Hi, the cell biology and water labs we sell to want their own acoustic focusing flow cytometer for the bench, so they can stop queuing for the shared one. Someone puts in one open tube, and the machine counts and characterises the cells. Plan on 400 a year. Parts and labour should stay under €20,000 a unit.

The space is 660 mm wide, 480 deep and 450 high with everything shut. Ready to run it may weigh 33 kg, so two people can lift it. Most tubes are 12 x 75 mm, a few are 17 x 100, and loading should take one hand and under 15 N. It should take up at least 0.9 mL at a time, feed it at 20 to 800 µL/min, and run an eight-hour day on its own fluids. Dyes are excited at 405 and 637 nm, and we need at least eight colours in all, plus forward and side scatter at 488 nm. Users change the colour bands themselves and must never meet laser light. Rooms are at 15 to 30 °C. Diluted bleach goes through the sample path and 70% ethanol over the outside. Working pressure is about 1 bar, and a blockage mustn't burst anything. A leak mustn't reach the mains parts. It needs a 230 V supply on a standard IEC lead, and USB to the lab's computer. Our service kits hold 1/4-28 flat-bottom fittings, 1.59 mm tube and GL45 caps, so please stay with those.

We're a small instrument builder with a metal shop. We can't pay for hard tools for anything longer than about 250 mm, and we have just one technician who can align optics.

The designer's answer:

**What the brief works out to**

- A day's fluid: I set the sheath flow at 2 mL/min, so eight hours take 0.96 L. Sample at 0.8 mL/min adds 0.38 L, so the waste is 1.34 L before rinsing.
- A blockage: the drives stop at 2.5 bar and the wet parts are sized for 3 bar.
- Hands: I assume 50 N from someone leaning on the probe head or pulling an open door too far.

**1. Keep the fluids below and the optics above**

The optical plate is 453 x 268 mm, the bottle tray 262 mm wide and the sample bay about 206 mm. Side by side, even with the plate turned, they need 268 + 262 + 206 = 736 mm, against 660 allowed. So the plate lies on top, on four rubber mounts, with bottles, pumps and bay lower down. Bottles come out at the front and filters at the top. A leak at the flow cell falls through a 14 mm hole in the plate into a tray with a sensor.

**2. Line up cells at 800 µL/min without litres of sheath**

With sheath alone, holding the sample to a tenth of the flow takes 7.2 mL/min, or 3.5 L a day. Ultrasound does the lining up instead, in a glass capillary of 0.34 mm bore with a piezo bar. Its first cross mode is at 1.841 x 1480 / (π x 0.00034) = 2.55 MHz, with the node on the axis. Sound speed changes with room temperature, so the piezo carries a pick-up electrode and a thermistor for tracking. The stream then enters a quartz channel 0.2 mm square. At 2.8 mL/min it moves at 46.7 mm³/s / 0.04 mm² = 1.2 m/s.

**3. Meter 20 µL/min and still draw a full sample**

A glass syringe of 6.5 mm bore and 30 mm stroke holds 33.2 x 30 = 995 µL. On a 2 mm lead screw, a full step of a 200-step motor moves 0.33 µL, so the slowest feed is one step a second. A 10 mm bore would give 0.79 µL and a step every 2.4 s, which pulses more. At 3 bar the plunger sees 0.3 x 33.2 = 10 N; the drive is rated at 130 N.

One rotary valve joins the syringe to any of six ports. A grooved PCTFE rotor turns on a lapped PEEK face. A gear pump meters the sheath.

**4. Bring the tube to the probe**

A moving probe would flex its sample line at every tube, so the probe stands still and the tube rises on a ball rail. The 17 x 100 tube sets the travel: 105 mm takes its mouth about 6 mm below the probe's tip. A 38 N spring presses an acetal pad on the post. With friction of 0.25 that is 9.5 N, against about 1.5 N of weight, so the carriage stays where it is left.

**5. Nine colours that one technician can align**

The three laser spots lie 0.15 mm apart on the stream. A 10x objective sets their images 1.5 mm apart, so each gets its own fibre. The red fibre feeds three colour channels, the violet one six, and the blue one side scatter. A single shared fibre would mix the dyes of both lasers.

Only three mirror mounts and one lens positioner have adjusting screws; the focusing lens and both scatter detectors sit on plain fixed posts. The whole plate is built and aligned on a bench of its own. Filters sit in plug-in holders, with keys at different places on the short and long kinds.

**6. Let hands in and keep laser light back**

A black cover is screwed down over lasers, beams and flow cell. The filter block stays outside it, under the lid. A magnetic switch cuts the lasers as the lid opens. Four 0.8 N m friction hinges give 3.2 N m against the lid's estimated 2.5 N m, so it stays up while both hands work.

**7. Large covers without large tools**

An injection tool for a lid 577 mm long is ruled out by the tooling limit and the cost aim. Lid, deck and base are pressure-formed PC-ABS; the side panels are flat sheet bent hot round the corners. The bottle door and the front panel are aluminium: 50 N at the door's edge, 300 mm from the pivot, becomes just over 900 N at a stop with a lever of about 16 mm. Whether stop and pivots take that is still to be worked out.

**8. Mass, mains and spills**

The optical plate is 10 mm aluminium, 2.5 kg. In steel it would add 4.7 kg and take the 29 kg product past 33 kg. The chassis is 2 mm galvanised sheet. Its middle wall parts the wet side from the mains side, where the supply's lower edge stands 44 mm above the floor.

**Making, at 400 a year**

- Lid, deck, base, laser cover, spill tray and leak trays: formed from sheet, so radii and draft.
- Side panels, bay liner and column: cut flat and bent hot, so one thickness.
- Chassis: laser-cut, its walls folded, with clinch nuts.
- Front panel and bottle door: laser-cut, rolled, welded, then painted.
- Posts, probe arm and motor shelf: sawn from flat bar and drilled, so plain blocks.
- Filter block and pump plate: milled.
- Hood, drip tray, filter holders and caps: injection-moulded; all are short enough for small tools.
- Bottles: blow-moulded.
- Valve head, rotor and manifolds: turned or milled from PEEK and PCTFE.
- Barrel, capillary and cuvette: cut from drawn glass or quartz.
- Bought: lasers, lenses, filters, detectors, motors, rails, pumps, sensors, hinges, latch, supply and fittings.

**Assembly**

1. Base, floor and feet; then the walls with board and supply.
2. Leak trays, then the bulkhead with pumps, reservoir and filters.
3. Syringe pump, built aside and put in from the left.
4. Bay liner, then the lifter with probe and hood.
5. Optical plate, aligned and covered aside, lowered onto the walls.
6. Rear panel, spill tray and bottles.
7. Front and side panels, deck, filter holders, lid and drip tray.

**Check against the brief**

The changes to relief valves, door ferrule and lifter footing asked for below aren't yet in the model that follows; all must be in before it is released.

- Size: met; 592 x 430 x 402 mm over door screw, lid tab and hinges, against 660 x 480 x 450 mm.
- Mass: met; 29 kg with the sheath bottle full, of 33 kg allowed.
- Tubes: 12 x 75 mm met, with 1.1 mm between probe and floor. A 17 mm tube sits 0.65 mm higher in the rest, so with a 1 mm floor the probe clears it by only 0.35 mm; to be tested, and the probe set higher if tolerances use that up.
- Loading force: about 11 N upward by the sum above; starting friction to be tested. One hand is enough, since the carriage holds itself.
- Sample volume: met; 0.995 mL.
- Feed rate: 800 µL/min needs only 12 rev/min; smoothness at 20 µL/min to be tested.
- Eight-hour day: met; 1.8 L each for sheath and waste leaves 0.46 L for rinsing.
- Colours and scatter: met; nine colours, forward and side scatter. Users change bands by pulling holders out by hand.
- Laser light: covered and interlocked; leakage to be tested.
- 15 to 30 °C: to be tested.
- Bleach: wetted plastics, glass and seals chosen for it; long exposure to be tested. The probe's 316 steel can pit, so it must be rinsed at once or be made of titanium.
- Ethanol: to be tested, above all where a ferrule is pressed into the polycarbonate syringe door. There 0.05 mm of press on 6 mm is a strain of 0.8%, which invites crazing, so the hole must be eased and the ferrule glued.
- Blockage: 3 bar to be tested. The sheath has a relief valve, but the first filter lies ahead of it; if that clogs, the pump can reach its rated 5 bar. The sample side has only its pressure sensor, and a stalled drive could reach 130 / 33.2 = 3.9 MPa. The sheath's relief valve must move to between pump and first filter, where it still guards the reservoir. The syringe needs a 3 bar relief valve of its own that no position of the rotary valve shuts off; how much sample its dead volume carries over is to be tested.
- Leaks: mains parts are walled off and raised; to be tested. The spill tray holds about 0.6 L, so a split 1.8 L bottle overflows it. The other 1.2 L can spread to the mains side, but it stands at most 10 mm deep there before it runs out over the base's rim onto the bench; the lowest mains part, the inlet, begins 27 mm above the floor.
- Supply, fittings and caps: met; C14 inlet, 1/4-28 ports for 1.59 mm tube, GL45 necks. USB: the rear panel has an opening for the board's socket; the link is to be tested.
- 400 a year: no large hard tool is needed; alignment time to be tested.
- €20,000: not costed; parts and labour must be priced before release. Formed covers, sawn posts, shared holders and catalogue optics serve it.

One more weak spot: the lifter post stands on two M4 screws in 2 mm sheet, so its stiffness against a pull out of the bay is to be tested. The 50 N at the probe arm, 0.26 m up, puts 13 N m on a foot only 10 mm thick, so a wider foot or a plate to stiffen the floor must be worked out first.

design.py (build123d, millimetres) builds the pieces and their assembly, and ends with product, the parts list, where each made piece names the folder of its shop programs. Its other words: bodies: what moves as one, the first standing still; joins: how the copies of a body hold; joints: a tree, each at 0 in the pose drawn; after: joints that move first; holds_by: the pair that keeps a setting, or hand, or load; loose: taken away before the rest moves; stops: copies that meet at the end of a range; couples: gears, screws, belts and cables; followers: pushed along until they touch; cables: drawn only; order: each copy with the way it comes from, and how far; show: about six seconds of the product at work; comes_out: pulls right out; tube: a soft hose that may be pinched shut; slings: cloth or cord fast to two bodies; bends: pressed aside as the other moves; in_place: wound, tied or threaded where it sits; yearly: how many are made in a year; spec: the ratings, loads, sizes and flows of such a product; fills: oil, gas, sand, potting or vacuum in a vessel, not drawn. Part 1 of 4:

FILE: design.py
"""Benchtop acoustic focusing flow cytometer."""

from functools import cache
from math import cos, radians, sin, tan

from build123d import *


BASE, TOP = (Align.CENTER, Align.CENTER, Align.MIN), (Align.CENTER, Align.CENTER, Align.MAX)
UP, DOWN, LEFT, RIGHT, FRONT, BACK = (0, 0, 1), (0, 0, -1), (-1, 0, 0), (1, 0, 0), (0, -1, 0), (0, 1, 0)
CUT = Mode.SUBTRACT
PITCH = {3: 0.5, 4: 0.7, 5: 0.5, 6.35: 0.907, 10: 0.75, 12: 1, 24: 1.5}  # M5, M10, M12 and M24 are fine; 6.35 is 1/4-28 UNF
CLEAR = {3: 3.4, 4: 4.5}
CLINCH_D, STUD_HOLE, STANDOFF_D = 5.4, 4, {3: 4.2, 4: 7.1}  # holes for self-clinching nuts and studs M4, and standoffs


def at(way, *points):
    """Places for holes and for what goes in them; way points out of the hole."""
    return [Plane(point, z_dir=way).location for point in points]


def within(frame, places):
    return [frame * place for place in places]


def raised(places, height):
    return [place * Pos(0, 0, height) for place in places]


def seen_from(frame, places):
    return within(frame.inverse(), places)


# Cabinet. Covers and chassis share one origin, on the bench under the middle, so that mating holes stand once.
SIDE, FACE, CORNER_R = 290, 205, 50  # half width, half depth
WALL, GAP, DRAFT = 3, 0.5, 1
STEP, STEP_R, FASCIA_R = 16, 8, 160  # bevel of the pillars, and the curved corner between them
BAY_X, BAY_Y = 68, -15
FASCIA_AT = (SIDE - STEP - FASCIA_R, STEP + FASCIA_R - FACE)
FOOT_H, BASE_TOP, BASE_IN, SILL_Z = 12, 27, 1, 5
FASCIA_Z, PILLAR_TOP, BAND_Z, DECK_TOP, SHELF_Z, HEIGHT = 256, 272, 327, 345, 395, 402
LID_Z = DECK_TOP + GAP
LID_RIM, RIB_PITCH, RIB_H = 20, 45, 1
TAB_X, TAB_L, TAB_OUT, TAB_H = 5, 87, 9, 7
DECK_DISHES, DISH_DEPTH = [(-110, 105, -150, 60), (124, 164, -150, -84)], 3
PANEL_IN, PANEL_R = 2, 10
PANEL_X, PANEL_Y, PANEL_Z = SIDE - PANEL_IN, FACE - PANEL_IN, (BASE_TOP + GAP, BAND_Z - GAP)
FRONT_END, RIGHT_START, SEAM_Y, PLINTH_X = 43, 8, -46, 26
REAR_END = 222
DOOR_X, DOOR_Y, DOOR_Z, DOOR_R, DOOR_GAP = 20, -121, (40, 272), 8, 1
PIVOT, PIVOT_D, PIVOT_H, DOOR_SWING = (8 - PANEL_X, -142), 4, 13, 130
LARGE_X, SMALL_X = (-214, -145.5), (-82, -23.5)  # windows, and the bottles behind them
WINDOW_W, WINDOW_Z, TALL_H, SHORT_H, PANE_T, PANE_LAP = 14, 55, 114, 35, 1, 4
HATCH_Y, HATCH_PANE_T, HATCH_SWING, HATCH_UNDONE, LEAF_T, FRAME_T = (35, 142), 2, 187.5, 9 * 360, 0.6, 3
HATCH_AXIS = (-PANEL_X - HATCH_PANE_T - LEAF_T / 2, HATCH_Y[1] - 3)  # outside the panel, so that the door folds right back
STATUS_ANGLE, BEZEL_SPAN, BEZEL_TOP, STATUS_SPAN, STATUS_Z = -50, 57, 323, 44, (276, 307)
HOOD_Z, HOOD_IN, HOOD_X, HOOD_WALL = (226, 270), 6, 80, 2.5
TRAY_TOP, TRAY_LIP, TRAY_FLOOR, TRAY_WALL = 30, BASE_TOP + 2, 23, 2


def lean(z):
    """How far the draft has moved the wall of deck and lid inward at height z."""
    return (z - PILLAR_TOP) * tan(radians(DRAFT))


def on_fascia(angle, z):
    """A place on the curved corner: z points out, y up."""
    return Pos(*FASCIA_AT, PILLAR_TOP) * Rot(0, 0, angle + 90) * Pos(0, -FASCIA_R, 0) * Rot(90 - DRAFT, 0, 0) * Pos(0, z - PILLAR_TOP, 0)


def fixing(x, y, z, inward, way):
    return Plane((x, y, z), x_dir=Vector(inward).cross(Vector(way)), z_dir=way).location


SHEET, BEND_R, FLANGE = 2, 4, 22  # BEND_R: outside
FLOOR_Z = FOOT_H + WALL
FLOOR_TOP = FLOOR_Z + SHEET
WALL_X, WALL_Y, WALL_TOP = 215, (BAY_Y + WALL, FACE - 6.2), 270
REAR_TOP, DECK_PROP = 340, (10, 50)  # the rear panel rises behind the deck's skirt and takes the hinges; an ear of the bulkhead props the deck
MIDDLE_X, MIDDLE_Y, BULKHEAD_TOP = BAY_X - WALL, -178, 245
FLANGE_X = WALL_X - 13
BLOCK_SIZE, BLOCK_REACH = (16, 18, 40), 11
FIX_X, FIX_Y = PANEL_X - WALL - BLOCK_REACH, PANEL_Y - WALL - BLOCK_REACH
FIX_AT = {"front": [(30, -FIX_Y, BACK), (-FIX_X, -70, RIGHT)], "left": [(-FIX_X, 10, RIGHT), (-231, FIX_Y, FRONT)], "right": [(FIX_X, 30, LEFT), (231, FIX_Y, FRONT)]}
LOW_BLOCKS = [fixing(x, y, FLOOR_TOP, inward, DOWN) for pair in FIX_AT.values() for x, y, inward in pair]
HIGH_BLOCKS = [fixing(x, y, DECK_TOP - WALL, inward, UP) for pair in FIX_AT.values() for x, y, inward in pair]
PANEL_SCREWS, DECK_SCREWS = raised(LOW_BLOCKS, SHEET + WALL), raised(HIGH_BLOCKS, WALL)
FEET, FOOT_SEAT = at(DOWN, (-240, -176, FOOT_H), (38, -170, FOOT_H), (-240, 165, FOOT_H), (240, 165, FOOT_H)), 5
WALL_SCREWS = at(DOWN, *[(x, y, FLOOR_Z) for x in (-FLANGE_X, FLANGE_X) for y in (10, 180)], *[(MIDDLE_X - 13, y, FLOOR_Z) for y in (-140, 10, 180)])
BULKHEAD_SCREWS = [*at(FRONT, *[(-FLANGE_X, WALL_Y[0] - SHEET, z) for z in (85, 230)]), *at(LEFT, *[(MIDDLE_X - 2 * SHEET, 0, z) for z in (55, 230)])]
LINER_SCREWS = [*at(RIGHT, (BAY_X, -160, 27), (BAY_X, -160, 260)), *at(FRONT, (FLANGE_X, BAY_Y, 27), (FLANGE_X, BAY_Y, 260))]
REAR_Y = WALL_Y[1] + SHEET
REAR_SCREWS = at(BACK, *[(x, REAR_Y, z) for x in (-FLANGE_X, FLANGE_X) for z in (45, 250)])
GROMMETS = [*at(RIGHT, (MIDDLE_X, 150, 215)), *at(LEFT, (-WALL_X, 15, 235)), *at(BACK, (-57, WALL_Y[0], 122))]
HINGES = [Pos(x, FACE - lean(LID_Z - GAP / 2), LID_Z - GAP / 2) * Rot(DRAFT - 90, 0, 0) * Rot(0, 0, 180) for x in (-180, -60, 60, 180)]
HINGE_L, HINGE_T, HINGE_R, HINGE_PITCH, HINGE_PLATE_T, LID_SWING = 40, 5, 5.5, 25, 4, 90
HINGE_HOLES = [Pos(x * HINGE_PITCH / 2, y * HINGE_PITCH / 2, HINGE_T) for y in (-1, 1) for x in (-1, 1)]
HINGE_SCREWS = [[hinge * hole for hinge in HINGES for hole in row] for row in (HINGE_HOLES[:2], HINGE_HOLES[2:])]  # in the deck, in the lid
BUMPER_H, LID_BLOCK_X = 3, (-220, 20, -160, -10)  # two rest on bumpers, the others carry the magnets of interlock and catch
LID_BLOCKS = [Pos(x, lean(LID_Z) + WALL - FACE, LID_Z) * Rot(-DRAFT, 0, 0) * fixing(0, BLOCK_REACH, BUMPER_H - GAP + 0.2, BACK, DOWN) for x in LID_BLOCK_X]
LID_BLOCK_Y = lean(LID_Z) + WALL + BLOCK_REACH - FACE
STAY_W, STAY_T, STAY_Y, STAY_Z = 15, 1, (112, 15), DECK_TOP + 7  # a strap 220 long at each side stops the lid; y on the deck and on the lid
STAY_DECK_BLOCKS = [fixing(side * FIX_X, STAY_Y[0], DECK_TOP - WALL, (-side, 0, 0), UP) for side in (-1, 1)]
STAY_LID_BLOCKS = [Pos(side * (SIDE - lean(STAY_Z) - WALL), STAY_Y[1], STAY_Z + 0.2) * Rot(0, -side * DRAFT, 0) * fixing(-side * BLOCK_REACH, 0, 0, (-side, 0, 0), DOWN) for side in (-1, 1)]
STAY_SCREWS = [*raised(STAY_DECK_BLOCKS, WALL + STAY_T), *raised(STAY_LID_BLOCKS, STAY_T)]
LATCH_Z, LATCH_GAP, LATCH_D, STRIKE_T = 200, 4, 10, 1.5  # drill-in push latch 10 x 40
LATCH_ROD, LATCH_TIP, LATCH_MAGNET_L = 6.5, LATCH_GAP - STRIKE_T, 6  # its plunger ends in a pot magnet, which lies on the strike
LATCH = at(FRONT, (0, WALL - PANEL_Y + LATCH_GAP, LATCH_Z))[0]
LATCH_SCREWS = at(BACK, *[(x, MIDDLE_Y + SHEET, LATCH_Z) for x in (13, 24)])
PIVOT_BLOCKS = [Pos(*PIVOT, z) for z in (DOOR_Z[0] + GAP - PIVOT_H, DOOR_Z[1], DOOR_Z[0] + GAP, DOOR_Z[1] - DOOR_GAP - PIVOT_H)]  # on the panel, on the door
HATCH_SCREW = at(LEFT, (-PANEL_X - HATCH_PANE_T, HATCH_Y[0] + 11, DOOR_Z[1] - 11))[0]
FERRULE_HOLE = 6

# Tube lifter, in a frame whose x runs out of the bay along its diagonal
LIFT = Pos(72, -8, 0) * Rot(0, 0, -45)
COLUMN_X, COLUMN_R, COLUMN_TAILS, COLUMN_TOP, SLOT_W, SLOT_Z = 101, 26, (22, 37), 244, 8, (45, 183)
POST_X, POST_TOP, LIFT_UP, LIFT_DOWN = (88, 98), HOOD_Z[1], 25, 80  # lowered, a tube 100 long passes under the probe
RAIL_W, RAIL_H, RAIL_PITCH, RAIL_SEAT, SLIDER_H, SLIDER_L, SLIDER_W, SLIDER_HOLES = 9, 6.5, 20, 3, 10, 29, 20, (15, 10)  # miniature rail, size 9
LIFT_RAIL_L, LIFT_RAIL_Z, LIFT_SLIDER_Z = 140, 120, 150
ARM_X, ARM_Z, BLADE_Z, BRAKE_Z = (POST_X[1] + SLIDER_H, 115.5), (137, 178), (137, 156), 166
KEYWAY_W, KEYWAY_DEPTH, KEYWAY_Z = 6.1, 1.5, (135, 162)  # in the shield's back, for the arm's blade
PAD_D, PAD_L, PAD_SPRING_L, PAD_AT = 7, 5, 11, (11, 172)
SHIELD_X, SHIELD_W, SHIELD_Z, GRIP_Z = (COLUMN_X + COLUMN_R + 1, 137, 140), 32, (110, 185), 166
GRIP_LINE = (179, 139.4)  # height and floor of a groove 2 wide
TUBE_X, TUBE_D, TUBE_L = 165, 12, 75  # 12 x 75 tube
REST_Z, REST_R, RAMP, DIMPLE_R, DIMPLE = (120, 129), 13.5, (14, 16), 8, 5
CLIP_Z, CLIP_H, CLIP_T = 159, 8, 0.3
BEAM_T, BEAM_W, BEAM_END = 10, 24, 184  # the arm that carries probe, hood and status board
PROBE_D, PROBE_BORE, PROBE_TIP = 1.59, 0.5, REST_Z[1] - DIMPLE + LIFT_UP + 2  # 1.1 over the floor of the raised tube
POST_MID = sum(POST_X) / 2
LIFT_RAIL = Plane((POST_X[1], 0, LIFT_RAIL_Z), x_dir=BACK, z_dir=RIGHT).location
LIFT_SLIDER = LIFT_RAIL * Pos(0, LIFT_SLIDER_Z - LIFT_RAIL_Z)
POST_SCREWS = at(DOWN, (POST_MID, -14, FLOOR_Z), (POST_MID, 14, FLOOR_Z))
BEAM_SCREWS = at(UP, (POST_MID, -6, POST_TOP + BEAM_T), (POST_MID, 6, POST_TOP + BEAM_T))
HOOD_SCREWS = at(DOWN, *[(TUBE_X + x, 0, POST_TOP - HOOD_WALL) for x in (-12, 12)])
COLUMN_SCREWS = [*at(FRONT, (POST_MID, -COLUMN_R, 234)), *at(BACK, (POST_MID, COLUMN_R, 234))]
STOP_PINS = at(RIGHT, (POST_X[0] + 2, 14, ARM_Z[1] + LIFT_UP + 2), (POST_X[0] + 2, 14, BRAKE_Z - LIFT_DOWN - 2))
LIFT_SENSOR = at(RIGHT, (POST_X[1] + 1, -8, 160 + LIFT_UP))[0]
CLIP_SCREW, SHIELD_SCREW = at(RIGHT, (SHIELD_X[1] + CLIP_T, 0, CLIP_Z), (SHIELD_X[1] - 3.2, 0, 150))
REST_SCREWS = at(LEFT, (SHIELD_X[0] + 3.2, -5, 125), (SHIELD_X[0] + 3.2, 5, 125))
STATUS_BOARD, BOARD_T = Plane((BEAM_END, 0, POST_TOP + BEAM_T / 2), x_dir=BACK, z_dir=RIGHT).location, 1.6
STATUS_HOLES, STATUS_LEDS, STATUS_SOCKET = [(-7, 0), (7, 0)], [(x, 16.5) for x in range(-30, 31, 10)], (22, 2)

# Fluid ports: 1/4-28 flat bottom, for tube 1.59
PORT_D, PORT_DEPTH, PORT_THREAD, PORT_CORE = 6.35, 6.5, 5.1, 5.45
UNION_D, UNION_L, UNION_FLANGE = 12, 20, 3
PROBE_UNION = Pos(TUBE_X, 0, POST_TOP + BEAM_T)
UNION_PORTS = [Pos(0, 0, UNION_FLANGE), *at(DOWN, (0, 0, UNION_FLANGE - UNION_L))]
PROBE_L = POST_TOP + BEAM_T + UNION_FLANGE - UNION_L + PORT_DEPTH - PROBE_TIP

# Syringe pump, in a frame on the valve's axis: z toward the syringe door, y up
PUMP = Plane((-WALL_X, 83, 211), x_dir=FRONT, z_dir=LEFT).location
PUMP_W, PUMP_Y, PUMP_T, PUMP_WINDOW = 96, (-172, 34), 6, (69, -180, 24)
STATOR_R, STATOR_FLAT, STATOR_Z, VALVE_ANGLES = 22, 15, (28, 44), (0, 27, 54, 126, 153, 180)  # probe, capillary, sheath, wash, shutdown, waste
PASSAGE_D, PASSAGE_R, ROTOR_D, ROTOR_Z, ROTOR_PIN, GROOVE = 0.8, 4.5, 13.9, 16.5, (3, 20.5), (1, 0.6)
VALVE_BORE, HOUSING_TOP = 14, STATOR_Z[0] + 1.5  # one bore centres the rotor and the spigot of the stator
SYRINGE_Z = sum(STATOR_Z) / 2
BORE, STROKE = 6.5, 30  # 1 mL
BARREL_D, BARREL_L, BARREL_Y, NOSE_D, NOSE_SOCKET, TIP_L, ROD_D, ROD_L = 9, 44, -20, 11, 5, 11, 5, 57
STUB_L, STUB_RELIEF, ROD_NECK = 7, 2.3, (4, 47.3, 51.7)  # the thumb screw enters the neck
TIP_GROOVE, BARREL_SEAL = (4.8, 1.5, 2.9), 0.8  # they squeeze the plunger's O-ring by 15% and the barrel's washer by 20%
CARRIAGE_Y, TONGUE_W, BARREL_MOUTH = (-93, -69), 16, (0.4, 1.2)
MOTOR_S, MOTOR_L, MOTOR_PITCH, PILOT_D, LEAD = 42.3, 34, 31, 22, 2  # NEMA 17
MOTOR_HOLES = [Pos(x * MOTOR_PITCH / 2, y * MOTOR_PITCH / 2) for x in (-1, 1) for y in (-1, 1)]
DRIVE, SHELF_T = Plane((5, -144, -27), x_dir=RIGHT, z_dir=BACK).location, 8
PUMP_RAIL, PUMP_RAIL_L = Pos(-22, -94, 0) * Rot(0, 180, 0), 80
PUMP_SLIDER = PUMP_RAIL * Pos(0, sum(CARRIAGE_Y) / 2 - PUMP_RAIL.position.Y)
NUT, NUT_T = DRIVE * Pos(0, 0, CARRIAGE_Y[0] - DRIVE.position.Y), 3.5
NUT_SCREWS = [NUT * Pos(0, y, -NUT_T) * Rot(180, 0, 0) for y in (-8, 8)]
PUMP_SCREWS = [Pos(x, y, PUMP_T) for x in (-42, 42) for y in (-165, 27)]
SHELF_SCREWS = [Pos(DRIVE.position.X + x, DRIVE.position.Y + SHELF_T / 2, PUMP_T) for x in (-7, 7)]
HOUSING_SCREWS, STATOR_SCREWS = raised(MOTOR_HOLES, PUMP_T + 4), [Pos(-3, 10, STATOR_Z[1]), Pos(7.5, -8.5, STATOR_Z[1])]
VALVE_PORTS = [Rot(0, 0, a) * at(RIGHT, (STATOR_R, 0, SYRINGE_Z))[0] for a in VALVE_ANGLES]
SYRINGE_PORT = at(FRONT, (0, -STATOR_FLAT, SYRINGE_Z))[0]
VALVE_MOUTHS = at(DOWN, (0, 0, STATOR_Z[0]), *[(PASSAGE_R * cos(radians(a)), PASSAGE_R * sin(radians(a)), STATOR_Z[0]) for a in VALVE_ANGLES])
PASSAGES = [(raised(VALVE_PORTS, -PORT_DEPTH), STATOR_R - PORT_DEPTH - PASSAGE_R), (raised([SYRINGE_PORT], -PORT_DEPTH), STATOR_FLAT - PORT_DEPTH), (VALVE_MOUTHS, SYRINGE_Z - STATOR_Z[0] + 0.6)]
SYRINGE = at(FRONT, (0, BARREL_Y, SYRINGE_Z))[0]  # at the barrel's top, z pointing down
PLUNGER_SCREW, HOME_SENSOR = Pos(0, sum(CARRIAGE_Y) / 2, SYRINGE_Z + ROD_NECK[0] / 2 + 8), at(DOWN, (16, CARRIAGE_Y[1] - 2, -11.6))[0]

# Optics, in a frame on top of the optical plate
MOUNT_H, PLATE_T, BEAM_Z = 15, 10, 20
OPTICS = Pos(0, 0, WALL_TOP + MOUNT_H + PLATE_T)
MOUNTS = [Pos(x, y, -PLATE_T) for x in (-FLANGE_X, FLANGE_X) for y in (10, 165)]
MOUNT_SCREWS = [OPTICS * place * Pos(0, 0, -MOUNT_H - SHEET) * Rot(180, 0, 0) for place in MOUNTS]
CELL_X, CELL_Y, LASER_X, LASER_Y, CABLE_HOLE = 5, 55, (-162, -116, -70), 107, (170, 150)
DRAIN_HOLE, FIBRE_HOLE = (CELL_X, 17), (CELL_X, 153)  # both open over the leak tray, and no lit spot can be seen through them
GUARD, GUARD_H, GUARD_WALL, GUARD_FLANGE = (-194, 81, 2, 168), 41, 2, (14, 10)  # the laser cover
GUARD_SCREWS = [Pos(x, y, GUARD_WALL) for x in (GUARD[0] - 8, GUARD[1] + 8) for y in (38, 140)]
CELL = Pos(CELL_X, CELL_Y)
MANIFOLD, SHEATH_H, WASTE_H, SPACER_L, CELL_PILOT, CELL_SINK = (-18, 18, -16, 8), 14, 10, 12, 12, 3
CUVETTE_W, CUVETTE_L, CHANNEL, SHEATH_BORE, SEAT_DEPTHS = 6, 14, 0.2, 2.5, (1, 1.2)
CAPILLARY_D, CAPILLARY_BORE, PIEZO_L, HANGER_DROP, HANGER_T, SLEEVE_L = 1.6, 0.34, 30, 100, 6, 16
CELL_SCREWS = [Pos(x, -9, SHEATH_H + SPACER_L + WASTE_H - CELL_SINK) for x in (-12, 12)]
SHEATH_PORTS = [*at(FRONT, (0, MANIFOLD[2], SHEATH_H / 2)), *at(DOWN, (0, 0, -PLATE_T))]
WASTE_PORT = at(FRONT, (0, MANIFOLD[2], SHEATH_H + SPACER_L + WASTE_H / 2))[0]
HANGERS = at(DOWN, (0, -22, -PLATE_T), (0, 22, -PLATE_T))
CELL_UNION = Pos(0, 0, -PLATE_T - HANGER_DROP)
CAPILLARY_Z = (-66, SHEATH_H - 1.5)
# The combiners aim the three spots 0.15 above each other; the objective images each on a fibre of its own, 1.5 apart
LASERS, MIRRORS = [Pos(x, LASER_Y) * Rot(0, 0, 180) for x in LASER_X], [Pos(x, CELL_Y) * Rot(0, 0, 135) for x in LASER_X]
LASER_HOLES, MIRROR_SLOT, MIRROR_Z = [Pos(-19, -28, 5), Pos(19, 28, 5)], (-0.1, 3.1), BEAM_Z - 7
MIRROR_HOLES = at(DOWN, (-7, 10, -PLATE_T), (3, 10, -PLATE_T))
OPTIC_T, NOSE_L, SCATTER_FILTER_L, FIBRE_BEND = 14, 6, 9, 25
OPTIC_POSTS = [CELL * Pos(-40, 0) * Rot(0, 0, 90), CELL * Pos(50, 0) * Rot(0, 0, 90), Pos(224, 145) * Rot(0, 0, -90)]  # focus, forward scatter, side scatter
POSITIONER, FIBRE_TAILS = CELL * Pos(0, 52), [Pos(x, 0, 14) for x in (-3, 3, 0)]  # red, violet, blue
OPTIC_HOLES = at(DOWN, (-9, 0, -PLATE_T), (9, 0, -PLATE_T))
OPTIC_FRONT, OPTIC_BACK = at(FRONT, (0, -OPTIC_T / 2, BEAM_Z))[0], at(BACK, (0, OPTIC_T / 2, BEAM_Z))[0]
BLOCKER, PEG_BODY, PEG_D, PEG_HOLE, PEG_L = CELL * Pos(28, 0, -PLATE_T), 8, 6.03, 6, PLATE_T + BEAM_Z - 4

# Filter block
FILTER_X, FILTER_Y, FILTER_STEP, FILTER_H, COVER_T = (126, 231), (-87, 87), (180, -56), 40, 3
COLUMNS, ROWS = (138, 160, 179, 198, 220), (76, 56, 21, -13, -33, -43, -53, -76)
LIGHT_Z, SLOT_DEPTH, BLADE_T, HOLDER_H, SHORT_L, LONG_L, GLASS_D, CHANNEL_W, SLOT_PLAY = FILTER_H - 11, 20, 4.4, 38, 22, 32, 12.5, 8, 0.4
KEY_X, KEY_NOTCH, CUSHION, CUSHION_AT = {SHORT_L: 7.7, LONG_L: 10.3}, 3, (26, 4, 2), Plane((0, 1 - BLADE_T / 2, 17), x_dir=RIGHT, z_dir=FRONT).location


def slots(*cells):
    return [Pos(COLUMNS[column], ROWS[row], FILTER_H - SLOT_DEPTH) * Rot(0, 0, angle) for column, row, angle in cells]


FILTER_SLOTS = slots((4, 1, 90), (4, 2, 90), (1, 0, 0), (3, 0, 0), (0, 1, 90), (0, 2, 90), (0, 3, 90), (4, 3, 90), (1, 5, 0), (4, 6, 90), (3, 7, 0))  # the first two block the lasers where the fibres enter
BLANK_SLOTS = slots((2, 1, 90), (2, 2, 90), (3, 4, 0))
MIRROR_SLOTS = slots((1, 1, -45), (3, 1, -45), (1, 2, 45), (3, 2, 45), (1, 3, 45), (3, 3, -45), (3, 6, -45))
SLOTS = {SHORT_L: [*FILTER_SLOTS, *BLANK_SLOTS], LONG_L: MIRROR_SLOTS}
LIGHT_PATHS = [((0, 1), (4, 1)), ((1, 1), (1, 0)), ((3, 1), (3, 0)), ((0, 2), (4, 2)), ((1, 2), (1, 5)), ((3, 2), (3, 7)), ((1, 3), (0, 3)), ((3, 3), (4, 3)), ((3, 6), (4, 6))]
LIGHT_CHANNELS = [[Vector(COLUMNS[column], ROWS[row]) for column, row in path] for path in LIGHT_PATHS]
FIBRE_PORTS = at(RIGHT, *[(FILTER_X[1], ROWS[row], LIGHT_Z) for row in (1, 2)])
TUBE_PORTS = [*at(BACK, *[(COLUMNS[column], FILTER_Y[1], LIGHT_Z) for column in (1, 3)]), *at(LEFT, *[(FILTER_X[0], ROWS[row], LIGHT_Z) for row in (1, 2, 3)]),
              *at(RIGHT, *[(FILTER_X[1], ROWS[row], LIGHT_Z) for row in (3, 6)]), *at(FRONT, (COLUMNS[1], FILTER_STEP[1], LIGHT_Z), (COLUMNS[3], FILTER_Y[0], LIGHT_Z))]
COVER_SCREWS = [Pos(x, y, FILTER_H + COVER_T) for x, y in ((133, 80), (224, 80), (133, -49), (224, -80))]
FILTER_SCREWS = at(DOWN, (140, 75, -PLATE_T), (218, 75, -PLATE_T), (140, -42, -PLATE_T), (218, -72, -PLATE_T))

# Bottles and sheath supply
LARGE, SMALL, BOTTLE_R, BOTTLE_WALL = (66, 178, 189), (52, 72, 68), 10, 3  # 1.8 L and 175 mL
LARGE_NECK, BOTTLE_GRIP, GRIP_DEPTH = -30, (42, 65, 150), 12  # the neck stands forward; length, bottom and top of a hollow for the fingers in each side
NECK_D, NECK_H, NECK_PITCH, CAP_DEPTH, CAP_WALL, LINER_T = 45, 24, 4, 23.6, 3.5, 3  # GL45
BOTTLE_FRONT, BOTTLE_Z, BOTTLE_OUT = -194.5, 42, 450
SPILL, SPILL_WALL, SPILL_RIM, SPILL_SILL = (-257, 5, -198.5, -14.5), 2, BOTTLE_Z + 6, BOTTLE_Z - 1
LEAK_TRAY, SYRINGE_TRAY, LEAK_RIM = (-192, 42, -10, 196), (-280, -217, 20, 152), 30
BOTTLES = [Pos(x, BOTTLE_FRONT + size[1] / 2, BOTTLE_Z) for size, row in ((LARGE, LARGE_X), (SMALL, SMALL_X)) for x in row]
CAPS = [place * Pos(0, y, size[2] + NECK_H + LINER_T - 0.4) for place, (size, y) in zip(BOTTLES, [(LARGE, LARGE_NECK)] * 2 + [(SMALL, 0)] * 2)]  # at the cap's ceiling
COUPLING = at(RIGHT, (18, 0, 8))[0]
SPILL_PEGS = [Pos(SPILL[0] - 3, -45, FLOOR_TOP), Pos(SPILL[1] + 3, -100, FLOOR_TOP)]
LEAK_SENSOR = Pos(-20, 60, FLOOR_TOP + 0.1 + SPILL_WALL)
WET = Plane((0, WALL_Y[0], 0), x_dir=LEFT, z_dir=BACK).location  # the bulkhead's back
FLUID_PUMPS, PRESSURE_SENSORS, BUBBLE_SENSOR = [WET * Pos(x, 80) for x in (150, 90)], [WET * Pos(x, 155) for x in (160, 105)], WET * Pos(20, 225)  # rinse, sheath; sample, sheath
FILTER_CLIPS = [WET * Pos(x, 185, -SHEET) * Rot(0, 180, 0) for x in (80, 35)]  # on its front, behind the small bottles
WET_T, CAPSULE_D = 4, 25  # WET_T: the feet of pumps, clips and sensor
FLUID_PUMP_HOLES = [Pos(-20, 0, WET_T), Pos(20, 0, WET_T)]
WET_SCREWS = [*[pump * hole for pump in FLUID_PUMPS + PRESSURE_SENSORS for hole in FLUID_PUMP_HOLES], *raised([*FILTER_CLIPS, BUBBLE_SENSOR], WET_T)]
TANK, TANK_BORE, TANK_DEPTH = (44, 34, 80), 22.5, 60
RESERVOIR = Pos(-15, WALL_Y[0] + TANK[1] / 2, 72)
TANK_PORTS = [*at(LEFT, (-TANK[0] / 2, 0, 55), (-TANK[0] / 2, 0, 28)), *at(RIGHT, (TANK[0] / 2, 0, 34))]
RELIEF_PORT = at(RIGHT, (TANK[0] / 2, 0, 50))[0]
TANK_SCREWS = at(FRONT, *[(x, -TANK[1] / 2 - SHEET, 7) for x in (-14, 14)])

# Electrics
SUPPLY = Plane((MIDDLE_X, 85, 110), x_dir=BACK, z_dir=RIGHT).location
SUPPLY_HOLES = [(x, y) for x in (-58.5, 58.5) for y in (-38.5, 38.5)]
SUPPLY_SCREWS = within(SUPPLY, at(DOWN, *[(x, y, -SHEET) for x, y in SUPPLY_HOLES]))
STANDOFF_L, BOARD_SIZE = 25, (180, 140)
CONTROL_BOARD = Plane((WALL_X - STANDOFF_L, 107, 170), x_dir=FRONT, z_dir=LEFT).location
BOARD_HOLES, USB_Y, PLUG_H = [(x, y) for x in (-85, 0, 85) for y in (-65, 65)], -42, 6
SOCKETS = {**{f"detector {i + 1}": (14 * i - 70, 55) for i in range(11)}, **{f"level {i + 1}": (81, -3 - 9 * i) for i in range(5)},
           "lifter": (81, 40), "home": (81, 29), "index": (81, 18), "bubble": (81, 7), "leak": (81, -48), "status": (-81, 32), "piezo": (-81, 12), "interlock": (-81, -15),
           "supply": (-64, -56), "fan": (-48, -56), "laser 1": (-34, -56), "laser 2": (-23, -56), "laser 3": (-12, -56),
           "pump 1": (12, -56), "pump 2": (24, -56), "syringe": (44, -56), "valve": (68, -56), "pressure 1": (22, 8), "pressure 2": (38, 8)}
STANDOFFS = [CONTROL_BOARD * Pos(x, y, -STANDOFF_L) for x, y in BOARD_HOLES]
REAR = Plane((0, REAR_Y, 0), x_dir=LEFT, z_dir=BACK).location  # the rear panel's outside
INLET, INLET_CUT, FAN, FAN_T, EARTH = Pos(-140, 70), (27.5, 47.5), Pos(-110, 210, -SHEET) * Rot(0, 180, 0), 25, Pos(-105, 50) * Rot(0, 180, 0)
FLOOR_STUD, WELD_STUDS = Pos(-268, -105, FLOOR_Z), at(RIGHT, (WALL - PANEL_X, -130, 90), (WALL - PANEL_X, -95, 70))  # they earth bottle door and front panel
FAN_NUTS = [FAN * Pos(x, y, FAN_T) for x in (-35.75, 35.75) for y in (-35.75, 35.75)]


# Features that many pieces share

def drill(places, d, depth):
    with Locations(*places):
        Cylinder(d / 2, depth, align=TOP, mode=CUT)


def tap(places, d, depth):
    """A blind thread, with room for the tap below it."""
    drill(places, d, depth)
    drill(places, d - PITCH[d], depth + 3 * PITCH[d])


def port(places):
    drill(places, PORT_D, PORT_THREAD)
    drill(places, PORT_CORE, PORT_DEPTH)


def block(x0, x1, y0, y1, z0, z1, mode=Mode.ADD):
    with Locations((x0, y0, z0)):
        Box(x1 - x0, y1 - y0, z1 - z0, align=Align.MIN, mode=mode)


def rod(d, z0, z1, mode=Mode.ADD):
    with Locations((0, 0, z0)):
        Cylinder(d / 2, z1 - z0, align=BASE, mode=mode)


def rounded(*corners):
    """An outline through corners (x, y) or (x, y, radius), anticlockwise."""
    with BuildSketch() as plan:
        Polygon(*[corner[:2] for corner in corners])
        for x, y, r in (corner for corner in corners if len(corner) > 2):
            fillet(plan.vertices().sort_by_distance((x, y, 0))[0], r)
    return plan.sketch


def oblong(x0, x1, y0, y1, r):
    return rounded((x0, y0, r), (x1, y0, r), (x1, y1, r), (x0, y1, r))


def inset(outline, amount):
    with BuildSketch() as plan:
        add(outline)
        if amount:
            offset(amount=-amount)
    return plan.sketch


def strip(t, *corners):
    """The section of a bent sheet: one face runs through the corners, the other lies t to the left of it."""
    with BuildSketch() as section:
        with BuildLine():
            FilletPolyline([corner[:2] for corner in corners], radius=[corner[2] for corner in corners[1:-1]])
            offset(amount=t, side=Side.LEFT)
        make_face()
    return section.sketch


def prism(outline, z0, z1, draft=0, edge=0, plane=Plane.XY):
    """The outline, drawn at z0, carried up or down to z1; it narrows by the draft, and its far edge is rounded."""
    with BuildPart() as body:
        extrude(outline, abs(z1 - z0), dir=UP, taper=draft)
        if edge:
            fillet(body.faces().sort_by(Axis.Z)[-1].edges(), edge)
    return plane * Pos(0, 0, z0) * (body.part if z1 > z0 else body.part.mirror(Plane.XY))


def ridge(x, y0, y1, z, half, height, slope):
    """A low bead that runs from front to back."""
    return prism(oblong(x - half, x + half, y0, y1, half - 0.5), z - GAP, z + height, 90 - slope)


def pan(plane, x0, x1, y0, y1, flanges):
    """Chassis sheet by its outside sizes; flanges gives their height at the left, right, low and high edge."""
    left, right, low, high = (BEND_R * bool(height) for height in flanges)
    x, y, w, h = (x0 + left + x1 - right) / 2, (y0 + low + y1 - high) / 2, x1 - right - x0 - left, y1 - high - y0 - low
    with BuildPart() as sheet:
        with Locations((x, y)):
            Box(w, h, SHEET, align=BASE)
        for height, middle, inward, length in zip(flanges, ((x0, y), (x1, y), (x, y0), (x, y1)), (RIGHT, LEFT, BACK, FRONT), (h, h, w, w)):
            if height:
                with BuildSketch(Plane(middle, x_dir=inward, z_dir=Vector(inward).cross(Vector(UP)))):
                    add(strip(SHEET, (0, height), (0, 0, BEND_R), (BEND_R + 1, 0)))
                extrude(amount=length / 2, both=True)
    return plane * sheet.part


# Formed covers

@cache
def cabinet(inward):
    """The cabinet's plan, moved inward."""
    return inset(rounded((-SIDE, -FACE, CORNER_R), (BAY_X - STEP, -FACE, STEP_R), (BAY_X, STEP - FACE, STEP_R), (SIDE - STEP, STEP - FACE, FASCIA_R),
                         (SIDE - STEP, BAY_Y, STEP_R), (SIDE, BAY_Y + STEP, STEP_R), (SIDE, FACE, CORNER_R), (-SIDE, FACE, CORNER_R)), inward)


def lid_form(t):
    """The lid's outside, or with t = WALL its inside: a shelf with ribs, and a rim on three sides."""
    plan, x, y = cabinet(lean(LID_Z) + t), SIDE - LID_RIM, FACE - LID_RIM
    shelf = rounded((-x, -2 * FACE), (2 * SIDE, -2 * FACE), (2 * SIDE, BAY_Y, 30), (x, BAY_Y, 12), (x, y, 30), (-x, y, 30))
    with BuildPart() as form:
        add(prism(plan, LID_Z, HEIGHT - t, DRAFT, 5 - t))
        add(prism(inset(shelf, -0.4 * t), HEIGHT + 1 - t, SHELF_Z - 6 - t, 40), mode=CUT)
        add(prism(plan, LID_Z, SHELF_Z - t, DRAFT, 5 - t))
        add([ridge(i * RIB_PITCH, -165 if i < 4 else -110, 160, SHELF_Z - t, 8, RIB_H, 15) for i in range(-5, 6)])
    return form.part


def make_lid():
    with BuildPart() as lid:
        add(lid_form(0))
        add(lid_form(WALL), mode=CUT)
        drill(HINGE_SCREWS[1], CLEAR[4], 10)
    return lid.part


def make_lid_tab():
    with BuildPart() as tab:
        with BuildSketch():
            add(rounded((-TAB_L / 2, 0), (TAB_L / 2, 0), (TAB_L / 2, TAB_OUT, 6), (-TAB_L / 2, TAB_OUT, 6)))
        extrude(amount=TAB_H)
    return tab.part


def filter_plan(r=8):
    (x0, x1), (y0, y1), (x, y) = FILTER_X, FILTER_Y, FILTER_STEP
    return rounded((x0, y, r), (x, y, r), (x, y0, r), (x1, y0, r), (x1, y1, r), (x0, y1, r))


def deck_form(t):
    """The deck's outside or inside as formed, before its skirt is trimmed."""
    with BuildPart() as form:
        add(prism(cabinet(lean(FASCIA_Z) + t), FASCIA_Z, DECK_TOP - t, DRAFT, 4 - t))
        for dish in [*[oblong(*size, 12) for size in DECK_DISHES], inset(filter_plan(14), -11)]:
            add(prism(inset(dish, -0.35 * t), DECK_TOP + 1 - t, DECK_TOP - DISH_DEPTH - t, 55, 1 + t), mode=CUT)
    return form.part


def deck_window():
    return inset(filter_plan(), -1)


SKIRT_ENDS, FASCIA_ENDS, SEAM_Z = (FRONT_END + GAP, RIGHT_START), (BAY_X + 1, BAY_Y - 1), PILLAR_TOP + GAP  # x at the front, y at the right


def make_deck():
    far = 2 * SIDE
    with BuildPart() as deck:
        add(deck_form(0))
        add(deck_form(WALL), mode=CUT)
        add(prism(oblong(-far, SKIRT_ENDS[0], 0, BAND_Z, PANEL_R), -far, far, plane=Plane.XZ), mode=CUT)
        add(prism(oblong(SKIRT_ENDS[1], far, 0, BAND_Z, PANEL_R), -far, far, plane=Plane.YZ), mode=CUT)
        block(-far, FASCIA_ENDS[0], -far, far, 0, SEAM_Z, CUT)
        block(-far, far, FASCIA_ENDS[1], far, 0, SEAM_Z, CUT)
        add(prism(deck_window(), BAND_Z, HEIGHT), mode=CUT)
        drill([*DECK_SCREWS, *raised(STAY_DECK_BLOCKS, WALL)], CLEAR[4], WALL)
        drill(HINGE_SCREWS[0], CLEAR[4], 10)
        drill([on_fascia(STATUS_ANGLE + 4 * i, sum(STATUS_Z) / 2) * Pos(0, 0, 1) for i in range(-3, 4)], 7, 6)  # for the status lights
    return deck.part


def base_form(t):
    """A shallow pan, deeper under the bay, where it is the sill."""
    far = 2 * SIDE
    raised_part = rounded((-far, -far), (BAY_X + 9, -far), (BAY_X + 9, BAY_Y - 14, 15), (far, BAY_Y - 14), (far, far), (-far, far))
    with BuildPart() as form:
        add(prism(cabinet(BASE_IN + t), BASE_TOP, SILL_Z + t, 2, 5 - t))
        add(prism(inset(raised_part, -0.5 * t), SILL_Z - 1 + t, FOOT_H + t, 35, 1 + t), mode=CUT)
    return form.part


def base_notches():
    """Where the pillars of the bay reach down to the bottom."""
    x, y = PLINTH_X - GAP, STEP - FACE + 8
    left = rounded((x, -FACE - 10), (BAY_X + 1, -FACE - 10), (BAY_X + 1, y, 4), (BAY_X - 7, y, 4), (BAY_X - 20, 8 - FACE, 4), (x, 8 - FACE, 4))
    x, y = SIDE - STEP - 9, RIGHT_START + GAP
    return [left, rounded((x, BAY_Y - 1, 4), (SIDE + 10, BAY_Y - 1), (SIDE + 10, y), (SIDE - 9, y, 4), (x, BAY_Y + 7, 4))]


def make_base():
    with BuildPart() as base:
        add(base_form(0))
        add(base_form(WALL), mode=CUT)
        add([prism(notch, 0, BASE_TOP + 1) for notch in base_notches()], mode=CUT)
        drill([*FEET, *PANEL_SCREWS], CLEAR[4], WALL)
        drill(raised([*WALL_SCREWS, *within(LIFT, POST_SCREWS)], FLOOR_Z), 9, FLOOR_Z)  # room for screws
    return base.part


# Panels, cut flat and bent round

def front_skin():
    return prism(strip(WALL, (-PANEL_X, SEAM_Y - GAP), (-PANEL_X, -PANEL_Y, CORNER_R - PANEL_IN), (FRONT_END, -PANEL_Y)), *PANEL_Z)


def doorway(gap):
    with BuildPart() as room:
        block(-2 * SIDE, DOOR_X - gap, -2 * FACE, DOOR_Y - gap, DOOR_Z[0] + gap, DOOR_Z[1] - gap)
        fillet([*room.edges().filter_by(Axis.Y).group_by(Axis.X)[-1], *room.edges().filter_by(Axis.X).group_by(Axis.Y)[-1]], DOOR_R - gap)
    return room.part


def make_front_panel():
    with BuildPart() as panel:
        add(front_skin())
        fillet(panel.edges().filter_by(Axis.Y).group_by(Axis.X)[-1], PANEL_R)
        add(doorway(0), mode=CUT)
    return panel.part


def make_bottle_door():
    with BuildPart() as door:
        add(front_skin())
        add(doorway(DOOR_GAP), mode=Mode.INTERSECT)
        with BuildSketch(Plane.XZ):
            for row, height in ((LARGE_X, TALL_H), (SMALL_X, SHORT_H)):
                with Locations(*[(x, WINDOW_Z + height / 2) for x in row]):
                    RectangleRounded(WINDOW_W, height, 3)
        extrude(amount=FACE, mode=CUT)
    return door.part


def pane(height):
    with BuildPart() as window:
        with BuildSketch():
            RectangleRounded(WINDOW_W + 2 * PANE_LAP, height + 2 * PANE_LAP, PANE_LAP)
        extrude(amount=PANE_T)
    return window.part


def make_tall_pane():
    return pane(TALL_H)


def make_short_pane():
    return pane(SHORT_H)


def make_left_panel():
    with BuildPart() as panel:
        add(prism(strip(WALL, (-REAR_END, PANEL_Y), (-PANEL_X, PANEL_Y, CORNER_R - PANEL_IN), (-PANEL_X, SEAM_Y + GAP)), *PANEL_Z))
        add(prism(oblong(*HATCH_Y, *DOOR_Z, DOOR_R), -SIDE, 0, plane=Plane.YZ), mode=CUT)
    return panel.part


def make_right_panel():
    with BuildPart() as panel:
        add(prism(strip(WALL, (PANEL_X, RIGHT_START + GAP), (PANEL_X, PANEL_Y, CORNER_R - PANEL_IN), (REAR_END, PANEL_Y)), *PANEL_Z))
        fillet(panel.edges().filter_by(Axis.X).group_by(Axis.Y)[0].sort_by(Axis.Z)[-1], PANEL_R)
    return panel.part


def make_bay_liner():
    with BuildPart() as liner:
        add(prism(strip(WALL, (PLINTH_X, -FACE), (BAY_X - STEP, -FACE, STEP_R), (BAY_X, STEP - FACE, STEP_R), (BAY_X, BAY_Y, 6),
                        (SIDE - STEP, BAY_Y, STEP_R), (SIDE, BAY_Y + STEP, STEP_R), (SIDE, RIGHT_START - GAP)), FOOT_H, PILLAR_TOP))
        add(prism(oblong(0, FRONT_END + GAP, BASE_TOP, HEIGHT, PANEL_R + GAP), 0, SIDE, plane=Plane.XZ), mode=CUT)
        block(0, SIDE - STEP - 5, STEP - FACE + 4.5, 0, 0, FLOOR_TOP + GAP, CUT)  # the walls stand over the chassis floor
        drill(LINER_SCREWS, CLEAR[4], WALL)
    return liner.part


def fascia_patch(span, z0, z1, r):
    """A thin rounded patch that lies on the curved corner; origin on the fascia, z out, y up from the pillars' seam."""
    radius = FASCIA_R + 0.2  # on adhesive film
    half = radius * sin(radians(span / 2))
    with BuildPart() as drum:
        with Locations(Pos(0, 0, -FASCIA_R) * Rot(90, 0, 0) * Rot(0, 0, -90)):
            Cylinder(radius, 200)
    skin = drum.faces().filter_by(GeomType.CYLINDER)[0]
    with BuildPart() as patch:
        thicken((skin & prism(oblong(-half, half, z0 - PILLAR_TOP, z1 - PILLAR_TOP, r), -50, 10)).faces(), PANE_T)
    return patch.part


def make_status_bezel():
    with BuildPart() as bezel:
        add(fascia_patch(BEZEL_SPAN, FASCIA_Z - 10, BEZEL_TOP, 6))
        block(-SIDE, SIDE, -SIDE, FASCIA_Z - PILLAR_TOP, -50, 10, CUT)
        add(fascia_patch(STATUS_SPAN, *STATUS_Z, 7), mode=CUT)
    return bezel.part


def make_status_window():
    return fascia_patch(STATUS_SPAN - 0.2, STATUS_Z[0] + 0.3, STATUS_Z[1] - 0.3, 6.7)


def make_syringe_door():
    (y0, y1), (z0, z1) = HATCH_Y, DOOR_Z
    with BuildPart() as door:
        with BuildSketch(Plane.YZ.offset(-PANEL_X)):
            add(oblong(y0 + 2, y1 - 6, z0 + 2, z1 - 2, 6))
            with Locations((91, 74)), GridLocations(6.3, 6.3, 11, 4):  # vents
                Circle(2, mode=CUT)
        extrude(amount=-HATCH_PANE_T)
        drill([HATCH_SCREW], FERRULE_HOLE, HATCH_PANE_T)
    return door.part


def make_door_frame():
    (y0, y1), (z0, z1), lip, gusset = HATCH_Y, DOOR_Z, 5, 24
    with BuildPart() as frame:
        with BuildSketch(Plane.YZ.offset(WALL - PANEL_X)):
            add(oblong(y0 - 10, y1 + 10, z0 - 10, z1 + 10, 8))
            add(rounded((y0 + lip, z0 + lip + gusset, 3), (y0 + lip + gusset, z0 + lip, 3), (y1 - 16, z0 + lip, 3), (y1 - 16, z1 - lip, 3),
                        (y0 + lip + gusset, z1 - lip, 3), (y0 + lip, z1 - lip - gusset, 3)), mode=CUT)
        extrude(amount=FRAME_T)
        drill([HATCH_SCREW], STANDOFF_D[4], 10)
    return frame.part


def make_fixing_block():  # bonded to a cover
    w, d, h = BLOCK_SIZE
    with BuildPart() as fix:
        block(-w / 2, w / 2, -BLOCK_REACH, d - BLOCK_REACH, -h, 0)
        tap([Pos()], 4, 13)
    return fix.part


def make_latch_block():
    with BuildPart() as seat:
        block(-10, 30, LATCH.position.Y, MIDDLE_Y, LATCH_Z - 8, LATCH_Z + 8)
        drill([LATCH], LATCH_D, 20)
        tap(LATCH_SCREWS, 4, SHEET + 11)
    return seat.part


def make_pivot_block():
    with BuildPart() as pivot:
        Box(10, 20, PIVOT_H, align=BASE)
        Hole(PIVOT_D / 2 + 0.05)
    return pivot.part


def make_hinge_plate():
    with BuildPart() as plate:
        with BuildSketch():
            RectangleRounded(HINGE_L, 10, 2)
            with GridLocations(HINGE_PITCH, 1, 2, 1):
                Circle(2, mode=CUT)
        extrude(amount=HINGE_PLATE_T)
    return plate.part


# Chassis

def make_floor():
    with BuildPart() as floor:
        add(prism(cabinet(7.5), FLOOR_Z, FLOOR_TOP))
        drill(FEET, CLINCH_D, 10)
        drill(SPILL_PEGS, STANDOFF_D[4], SHEET)
        drill(raised([FLOOR_STUD], SHEET), STUD_HOLE, SHEET)
        drill([*PANEL_SCREWS, *WALL_SCREWS, *within(LIFT, POST_SCREWS)], CLEAR[4], 10)
    return floor.part


def make_left_wall():
    with BuildPart() as wall:
        add(pan(Plane.YZ.offset(-WALL_X), *WALL_Y, FLOOR_TOP, WALL_TOP, [FLANGE] * 4))
        width, y0, y1 = PUMP_WINDOW
        add(PUMP * prism(oblong(-width / 2, width / 2, y0, y1, 3), -SHEET, 0), mode=CUT)
        drill([*WALL_SCREWS, *BULKHEAD_SCREWS, *REAR_SCREWS, *within(PUMP, PUMP_SCREWS)], CLINCH_D, 8)
        drill(MOUNT_SCREWS, CLEAR[4], SHEET)
        drill(GROMMETS, 25, SHEET)
    return wall.part


def make_right_wall():
    with BuildPart() as wall:
        add(pan(Plane((WALL_X, 0, 0), x_dir=FRONT, z_dir=LEFT), -WALL_Y[1], -WALL_Y[0], FLOOR_TOP, WALL_TOP, [FLANGE] * 4))
        drill([*WALL_SCREWS, *LINER_SCREWS, *REAR_SCREWS], CLINCH_D, 5)
        drill(raised(STANDOFFS, SHEET), STANDOFF_D[3], SHEET)
        drill(MOUNT_SCREWS, CLEAR[4], SHEET)
    return wall.part

def make_middle_wall():
    """It keeps the wet side from the mains side."""
    with BuildPart() as wall:
        add(pan(Plane((MIDDLE_X, 0, 0), x_dir=FRONT, z_dir=LEFT), 1 - WALL_Y[1], -MIDDLE_Y, FLOOR_TOP, WALL_TOP, [0, 59, FLANGE, 0]))
        drill([*WALL_SCREWS, *LINER_SCREWS, *BULKHEAD_SCREWS], CLINCH_D, 5)
        drill(LATCH_SCREWS, CLEAR[4], SHEET)
        drill(SUPPLY_SCREWS, CLEAR[3], SHEET)
        drill(GROMMETS, 25, SHEET)
    return wall.part


def make_bulkhead():
    with BuildPart() as wall:
        add(pan(Plane(WET).offset(-SHEET), SHEET - MIDDLE_X, SIDE - 10, FLOOR_TOP + 5, BULKHEAD_TOP, [FLANGE + SHEET, 0, 0, 0]))
        block(*DECK_PROP, WALL_Y[0] - SHEET, WALL_Y[0], BULKHEAD_TOP, DECK_TOP - DISH_DEPTH - WALL - GAP)
        drill([*BULKHEAD_SCREWS, *within(RESERVOIR, TANK_SCREWS)], CLEAR[4], SHEET)
        drill(WET_SCREWS, CLINCH_D, WET_T + SHEET)
        drill(GROMMETS[2:], 25, SHEET)
    return wall.part


def make_rear_panel():
    usb = (REAR.inverse() * CONTROL_BOARD * Pos(0, USB_Y, BOARD_T + 5.5)).position
    with BuildPart() as panel:
        with BuildSketch():
            add(oblong(GAP - REAR_END, REAR_END - GAP, PANEL_Z[0], REAR_TOP, 2))
            with Locations(INLET):
                Rectangle(*INLET_CUT, mode=CUT)
            with Locations((usb.X, usb.Y)):
                RectangleRounded(14, 15, 1, mode=CUT)
            with Locations((FAN.position.X, FAN.position.Y)):  # air out
                for i, length in enumerate((34, 52, 62, 68, 72, 74, 72, 68, 62, 52, 34)):
                    with Locations((0, 6.5 * (i - 5))):
                        SlotOverall(length, 4, mode=CUT)
            with Locations((70, 280), (70, 80)), GridLocations(70, 8, 3, 6):  # air in
                SlotOverall(60, 4, mode=CUT)
        extrude(amount=-SHEET)
        drill(seen_from(REAR, REAR_SCREWS), CLEAR[4], SHEET)
        drill(FAN_NUTS, CLEAR[4], FAN_T + SHEET)
        drill(seen_from(REAR, at(BACK, *[(nut.position.X, REAR_Y, nut.position.Z) for nut in CLINCHED["Rear panel"]])), CLINCH_D, SHEET)
        drill(raised([EARTH], SHEET), STUD_HOLE, SHEET)
    return panel.part


def basin(size, rim, t):
    return prism(inset(oblong(*size, 16), t), rim, FLOOR_TOP + 0.1 + t, 3, 5 - t)


def spill_form(t):
    """A pan of 0.6 L. The bottles stand on two islands, whose beads guide them and stop the small ones; the front one covers the nut of a foot."""
    islands = [rounded((-245, -183, 8), (-10, -183, 12), (-10, -103, 12), (-108, -103, 12), (-108, -132, 12), (-245, -132, 12)), oblong(-238, -122, -80, -38, 12)]
    with BuildPart() as form:
        add(basin(SPILL, SPILL_RIM, t))
        add([prism(inset(island, -0.9 * t), FLOOR_TOP - 1 + t, BOTTLE_Z - SPILL_WALL + t, 8, 2 + t) for island in islands], mode=CUT)
        z, half = BOTTLE_Z - SPILL_WALL + t, 6.2 + 0.4 * t
        add([ridge(x, -170 - 0.4 * t, -142 + 0.4 * t, z, half, 3, 45) for x in (sum(LARGE_X) / 2, 1.5 * LARGE_X[1] - LARGE_X[0] / 2, sum(SMALL_X) / 2)], mode=CUT)
        add(Pos(sum(SMALL_X) / 2, BOTTLE_FRONT + SMALL[1] + 1.5) * Rot(0, 0, 90) * ridge(0, -30 - half, 30 + half, z, half, 4, 45), mode=CUT)
    return form.part


def spill_mouth():
    """Where the rim is cut down for the bottles to pass."""
    return oblong(SPILL[0] - 8, SPILL[1] + 8, SPILL[2] - 6, SPILL[2] + 15, 1)


def make_spill_tray():
    with BuildPart() as tray:
        add(spill_form(0))
        add(spill_form(SPILL_WALL), mode=CUT)
        add(prism(spill_mouth(), SPILL_SILL, SPILL_RIM), mode=CUT)
    return tray.part


def plain_tray(size):
    with BuildPart() as tray:
        add(basin(size, LEAK_RIM, 0))
        add(basin(size, LEAK_RIM, SPILL_WALL), mode=CUT)
    return tray.part


def make_leak_tray():
    """Under the pumps, the reservoir and the flow cell's drain."""
    return plain_tray(LEAK_TRAY)


def make_syringe_tray():
    return plain_tray(SYRINGE_TRAY)


# Sample bay

def column_room(z0, z1, gap=2.5, tails=(-50, -50)):
    """The way that hood and tray leave open for the column."""
    r = COLUMN_R + gap
    return LIFT * prism(rounded((tails[0], -r), (COLUMN_X + r, -r, r - 0.5), (COLUMN_X + r, r, r - 0.5), (tails[1], r)), z0, z1, 2.5)


def hood_form(t):
    x, y, back = SIDE - STEP - HOOD_IN, STEP + HOOD_IN - FACE, BAY_Y - 3.5
    plan = rounded((HOOD_X, y + 5, 4), (HOOD_X + 9, y + 5, 6), (HOOD_X + 18, y, 8), (x, y, FASCIA_R - HOOD_IN), (x, back, 4), (HOOD_X, back, 4))
    with BuildPart() as form:
        add(prism(inset(plan, t), HOOD_Z[1], HOOD_Z[0] + t, 1.5))
        add(LIFT * prism(inset(oblong(140, 240, -48, 38, 8), -t), HOOD_Z[0] - 1 + t, HOOD_Z[0] + 6 + t, 15), mode=CUT)  # notch for the fingers
        add(LIFT * prism(inset(oblong(TUBE_X - 19, TUBE_X + 19, -24, 24, 16), -t), HOOD_Z[0], HOOD_Z[1] - HOOD_WALL + t, 2), mode=CUT)  # well for tall tubes and the probe's nut
    return form.part


def make_hood():
    with BuildPart() as hood:
        add(hood_form(0))
        add(hood_form(HOOD_WALL), mode=CUT)
        drill(within(LIFT, HOOD_SCREWS), CLEAR[3], HOOD_WALL)
        drill([LIFT * PROBE_UNION], 14, 30)
        add(column_room(HOOD_Z[0] - 1, HOOD_Z[1] + 1), mode=CUT)
    return hood.part


def tray_form(t):
    x, y = SIDE - STEP - 5, STEP + 5 - FACE
    plan = rounded((BAY_X + 3, y, 4), (x, y, FASCIA_R - 5), (x, BAY_Y - 3, 4), (BAY_X + 3, BAY_Y - 3, 4))
    basin = rounded((BAY_X + 13, y + 16, 12), (x - 16, y + 16, FASCIA_R - 38), (x - 16, BAY_Y - 13, 12), (BAY_X + 13, BAY_Y - 13, 12))
    with BuildSketch() as grip, Locations(FASCIA_AT):
        SlotArc(Edge.make_circle(133, start_angle=-43, end_angle=-8), 22)
    with BuildPart() as form:
        add(prism(inset(plan, t), FLOOR_TOP, TRAY_TOP - t, 2, 2.5 - t))
        add(prism(inset(basin, -0.5 * t), TRAY_TOP + 1 - t, TRAY_FLOOR - t, 35), mode=CUT)
        add(Pos(*FASCIA_AT) * Rot(0, 0, -54) * prism(inset(oblong(110, 180, -14, 14, 8), -0.5 * t), TRAY_TOP + 1 - t, BASE_TOP - t, 35), mode=CUT)  # spout
        add(prism(inset(grip.sketch, 0.7 * t), TRAY_FLOOR - 1 - t, TRAY_TOP + 2 - t, 20, 5 - t))
    return form.part


def make_drip_tray():
    with BuildPart() as tray:
        add(tray_form(0))
        add(column_room(TRAY_FLOOR - 1, TRAY_LIP, 4.5, (36, 52)))  # the lip stands higher than the spout
        add(tray_form(TRAY_WALL), mode=CUT)
        add(column_room(TRAY_TOP + 1, FLOOR_TOP - 1), mode=CUT)
    return tray.part
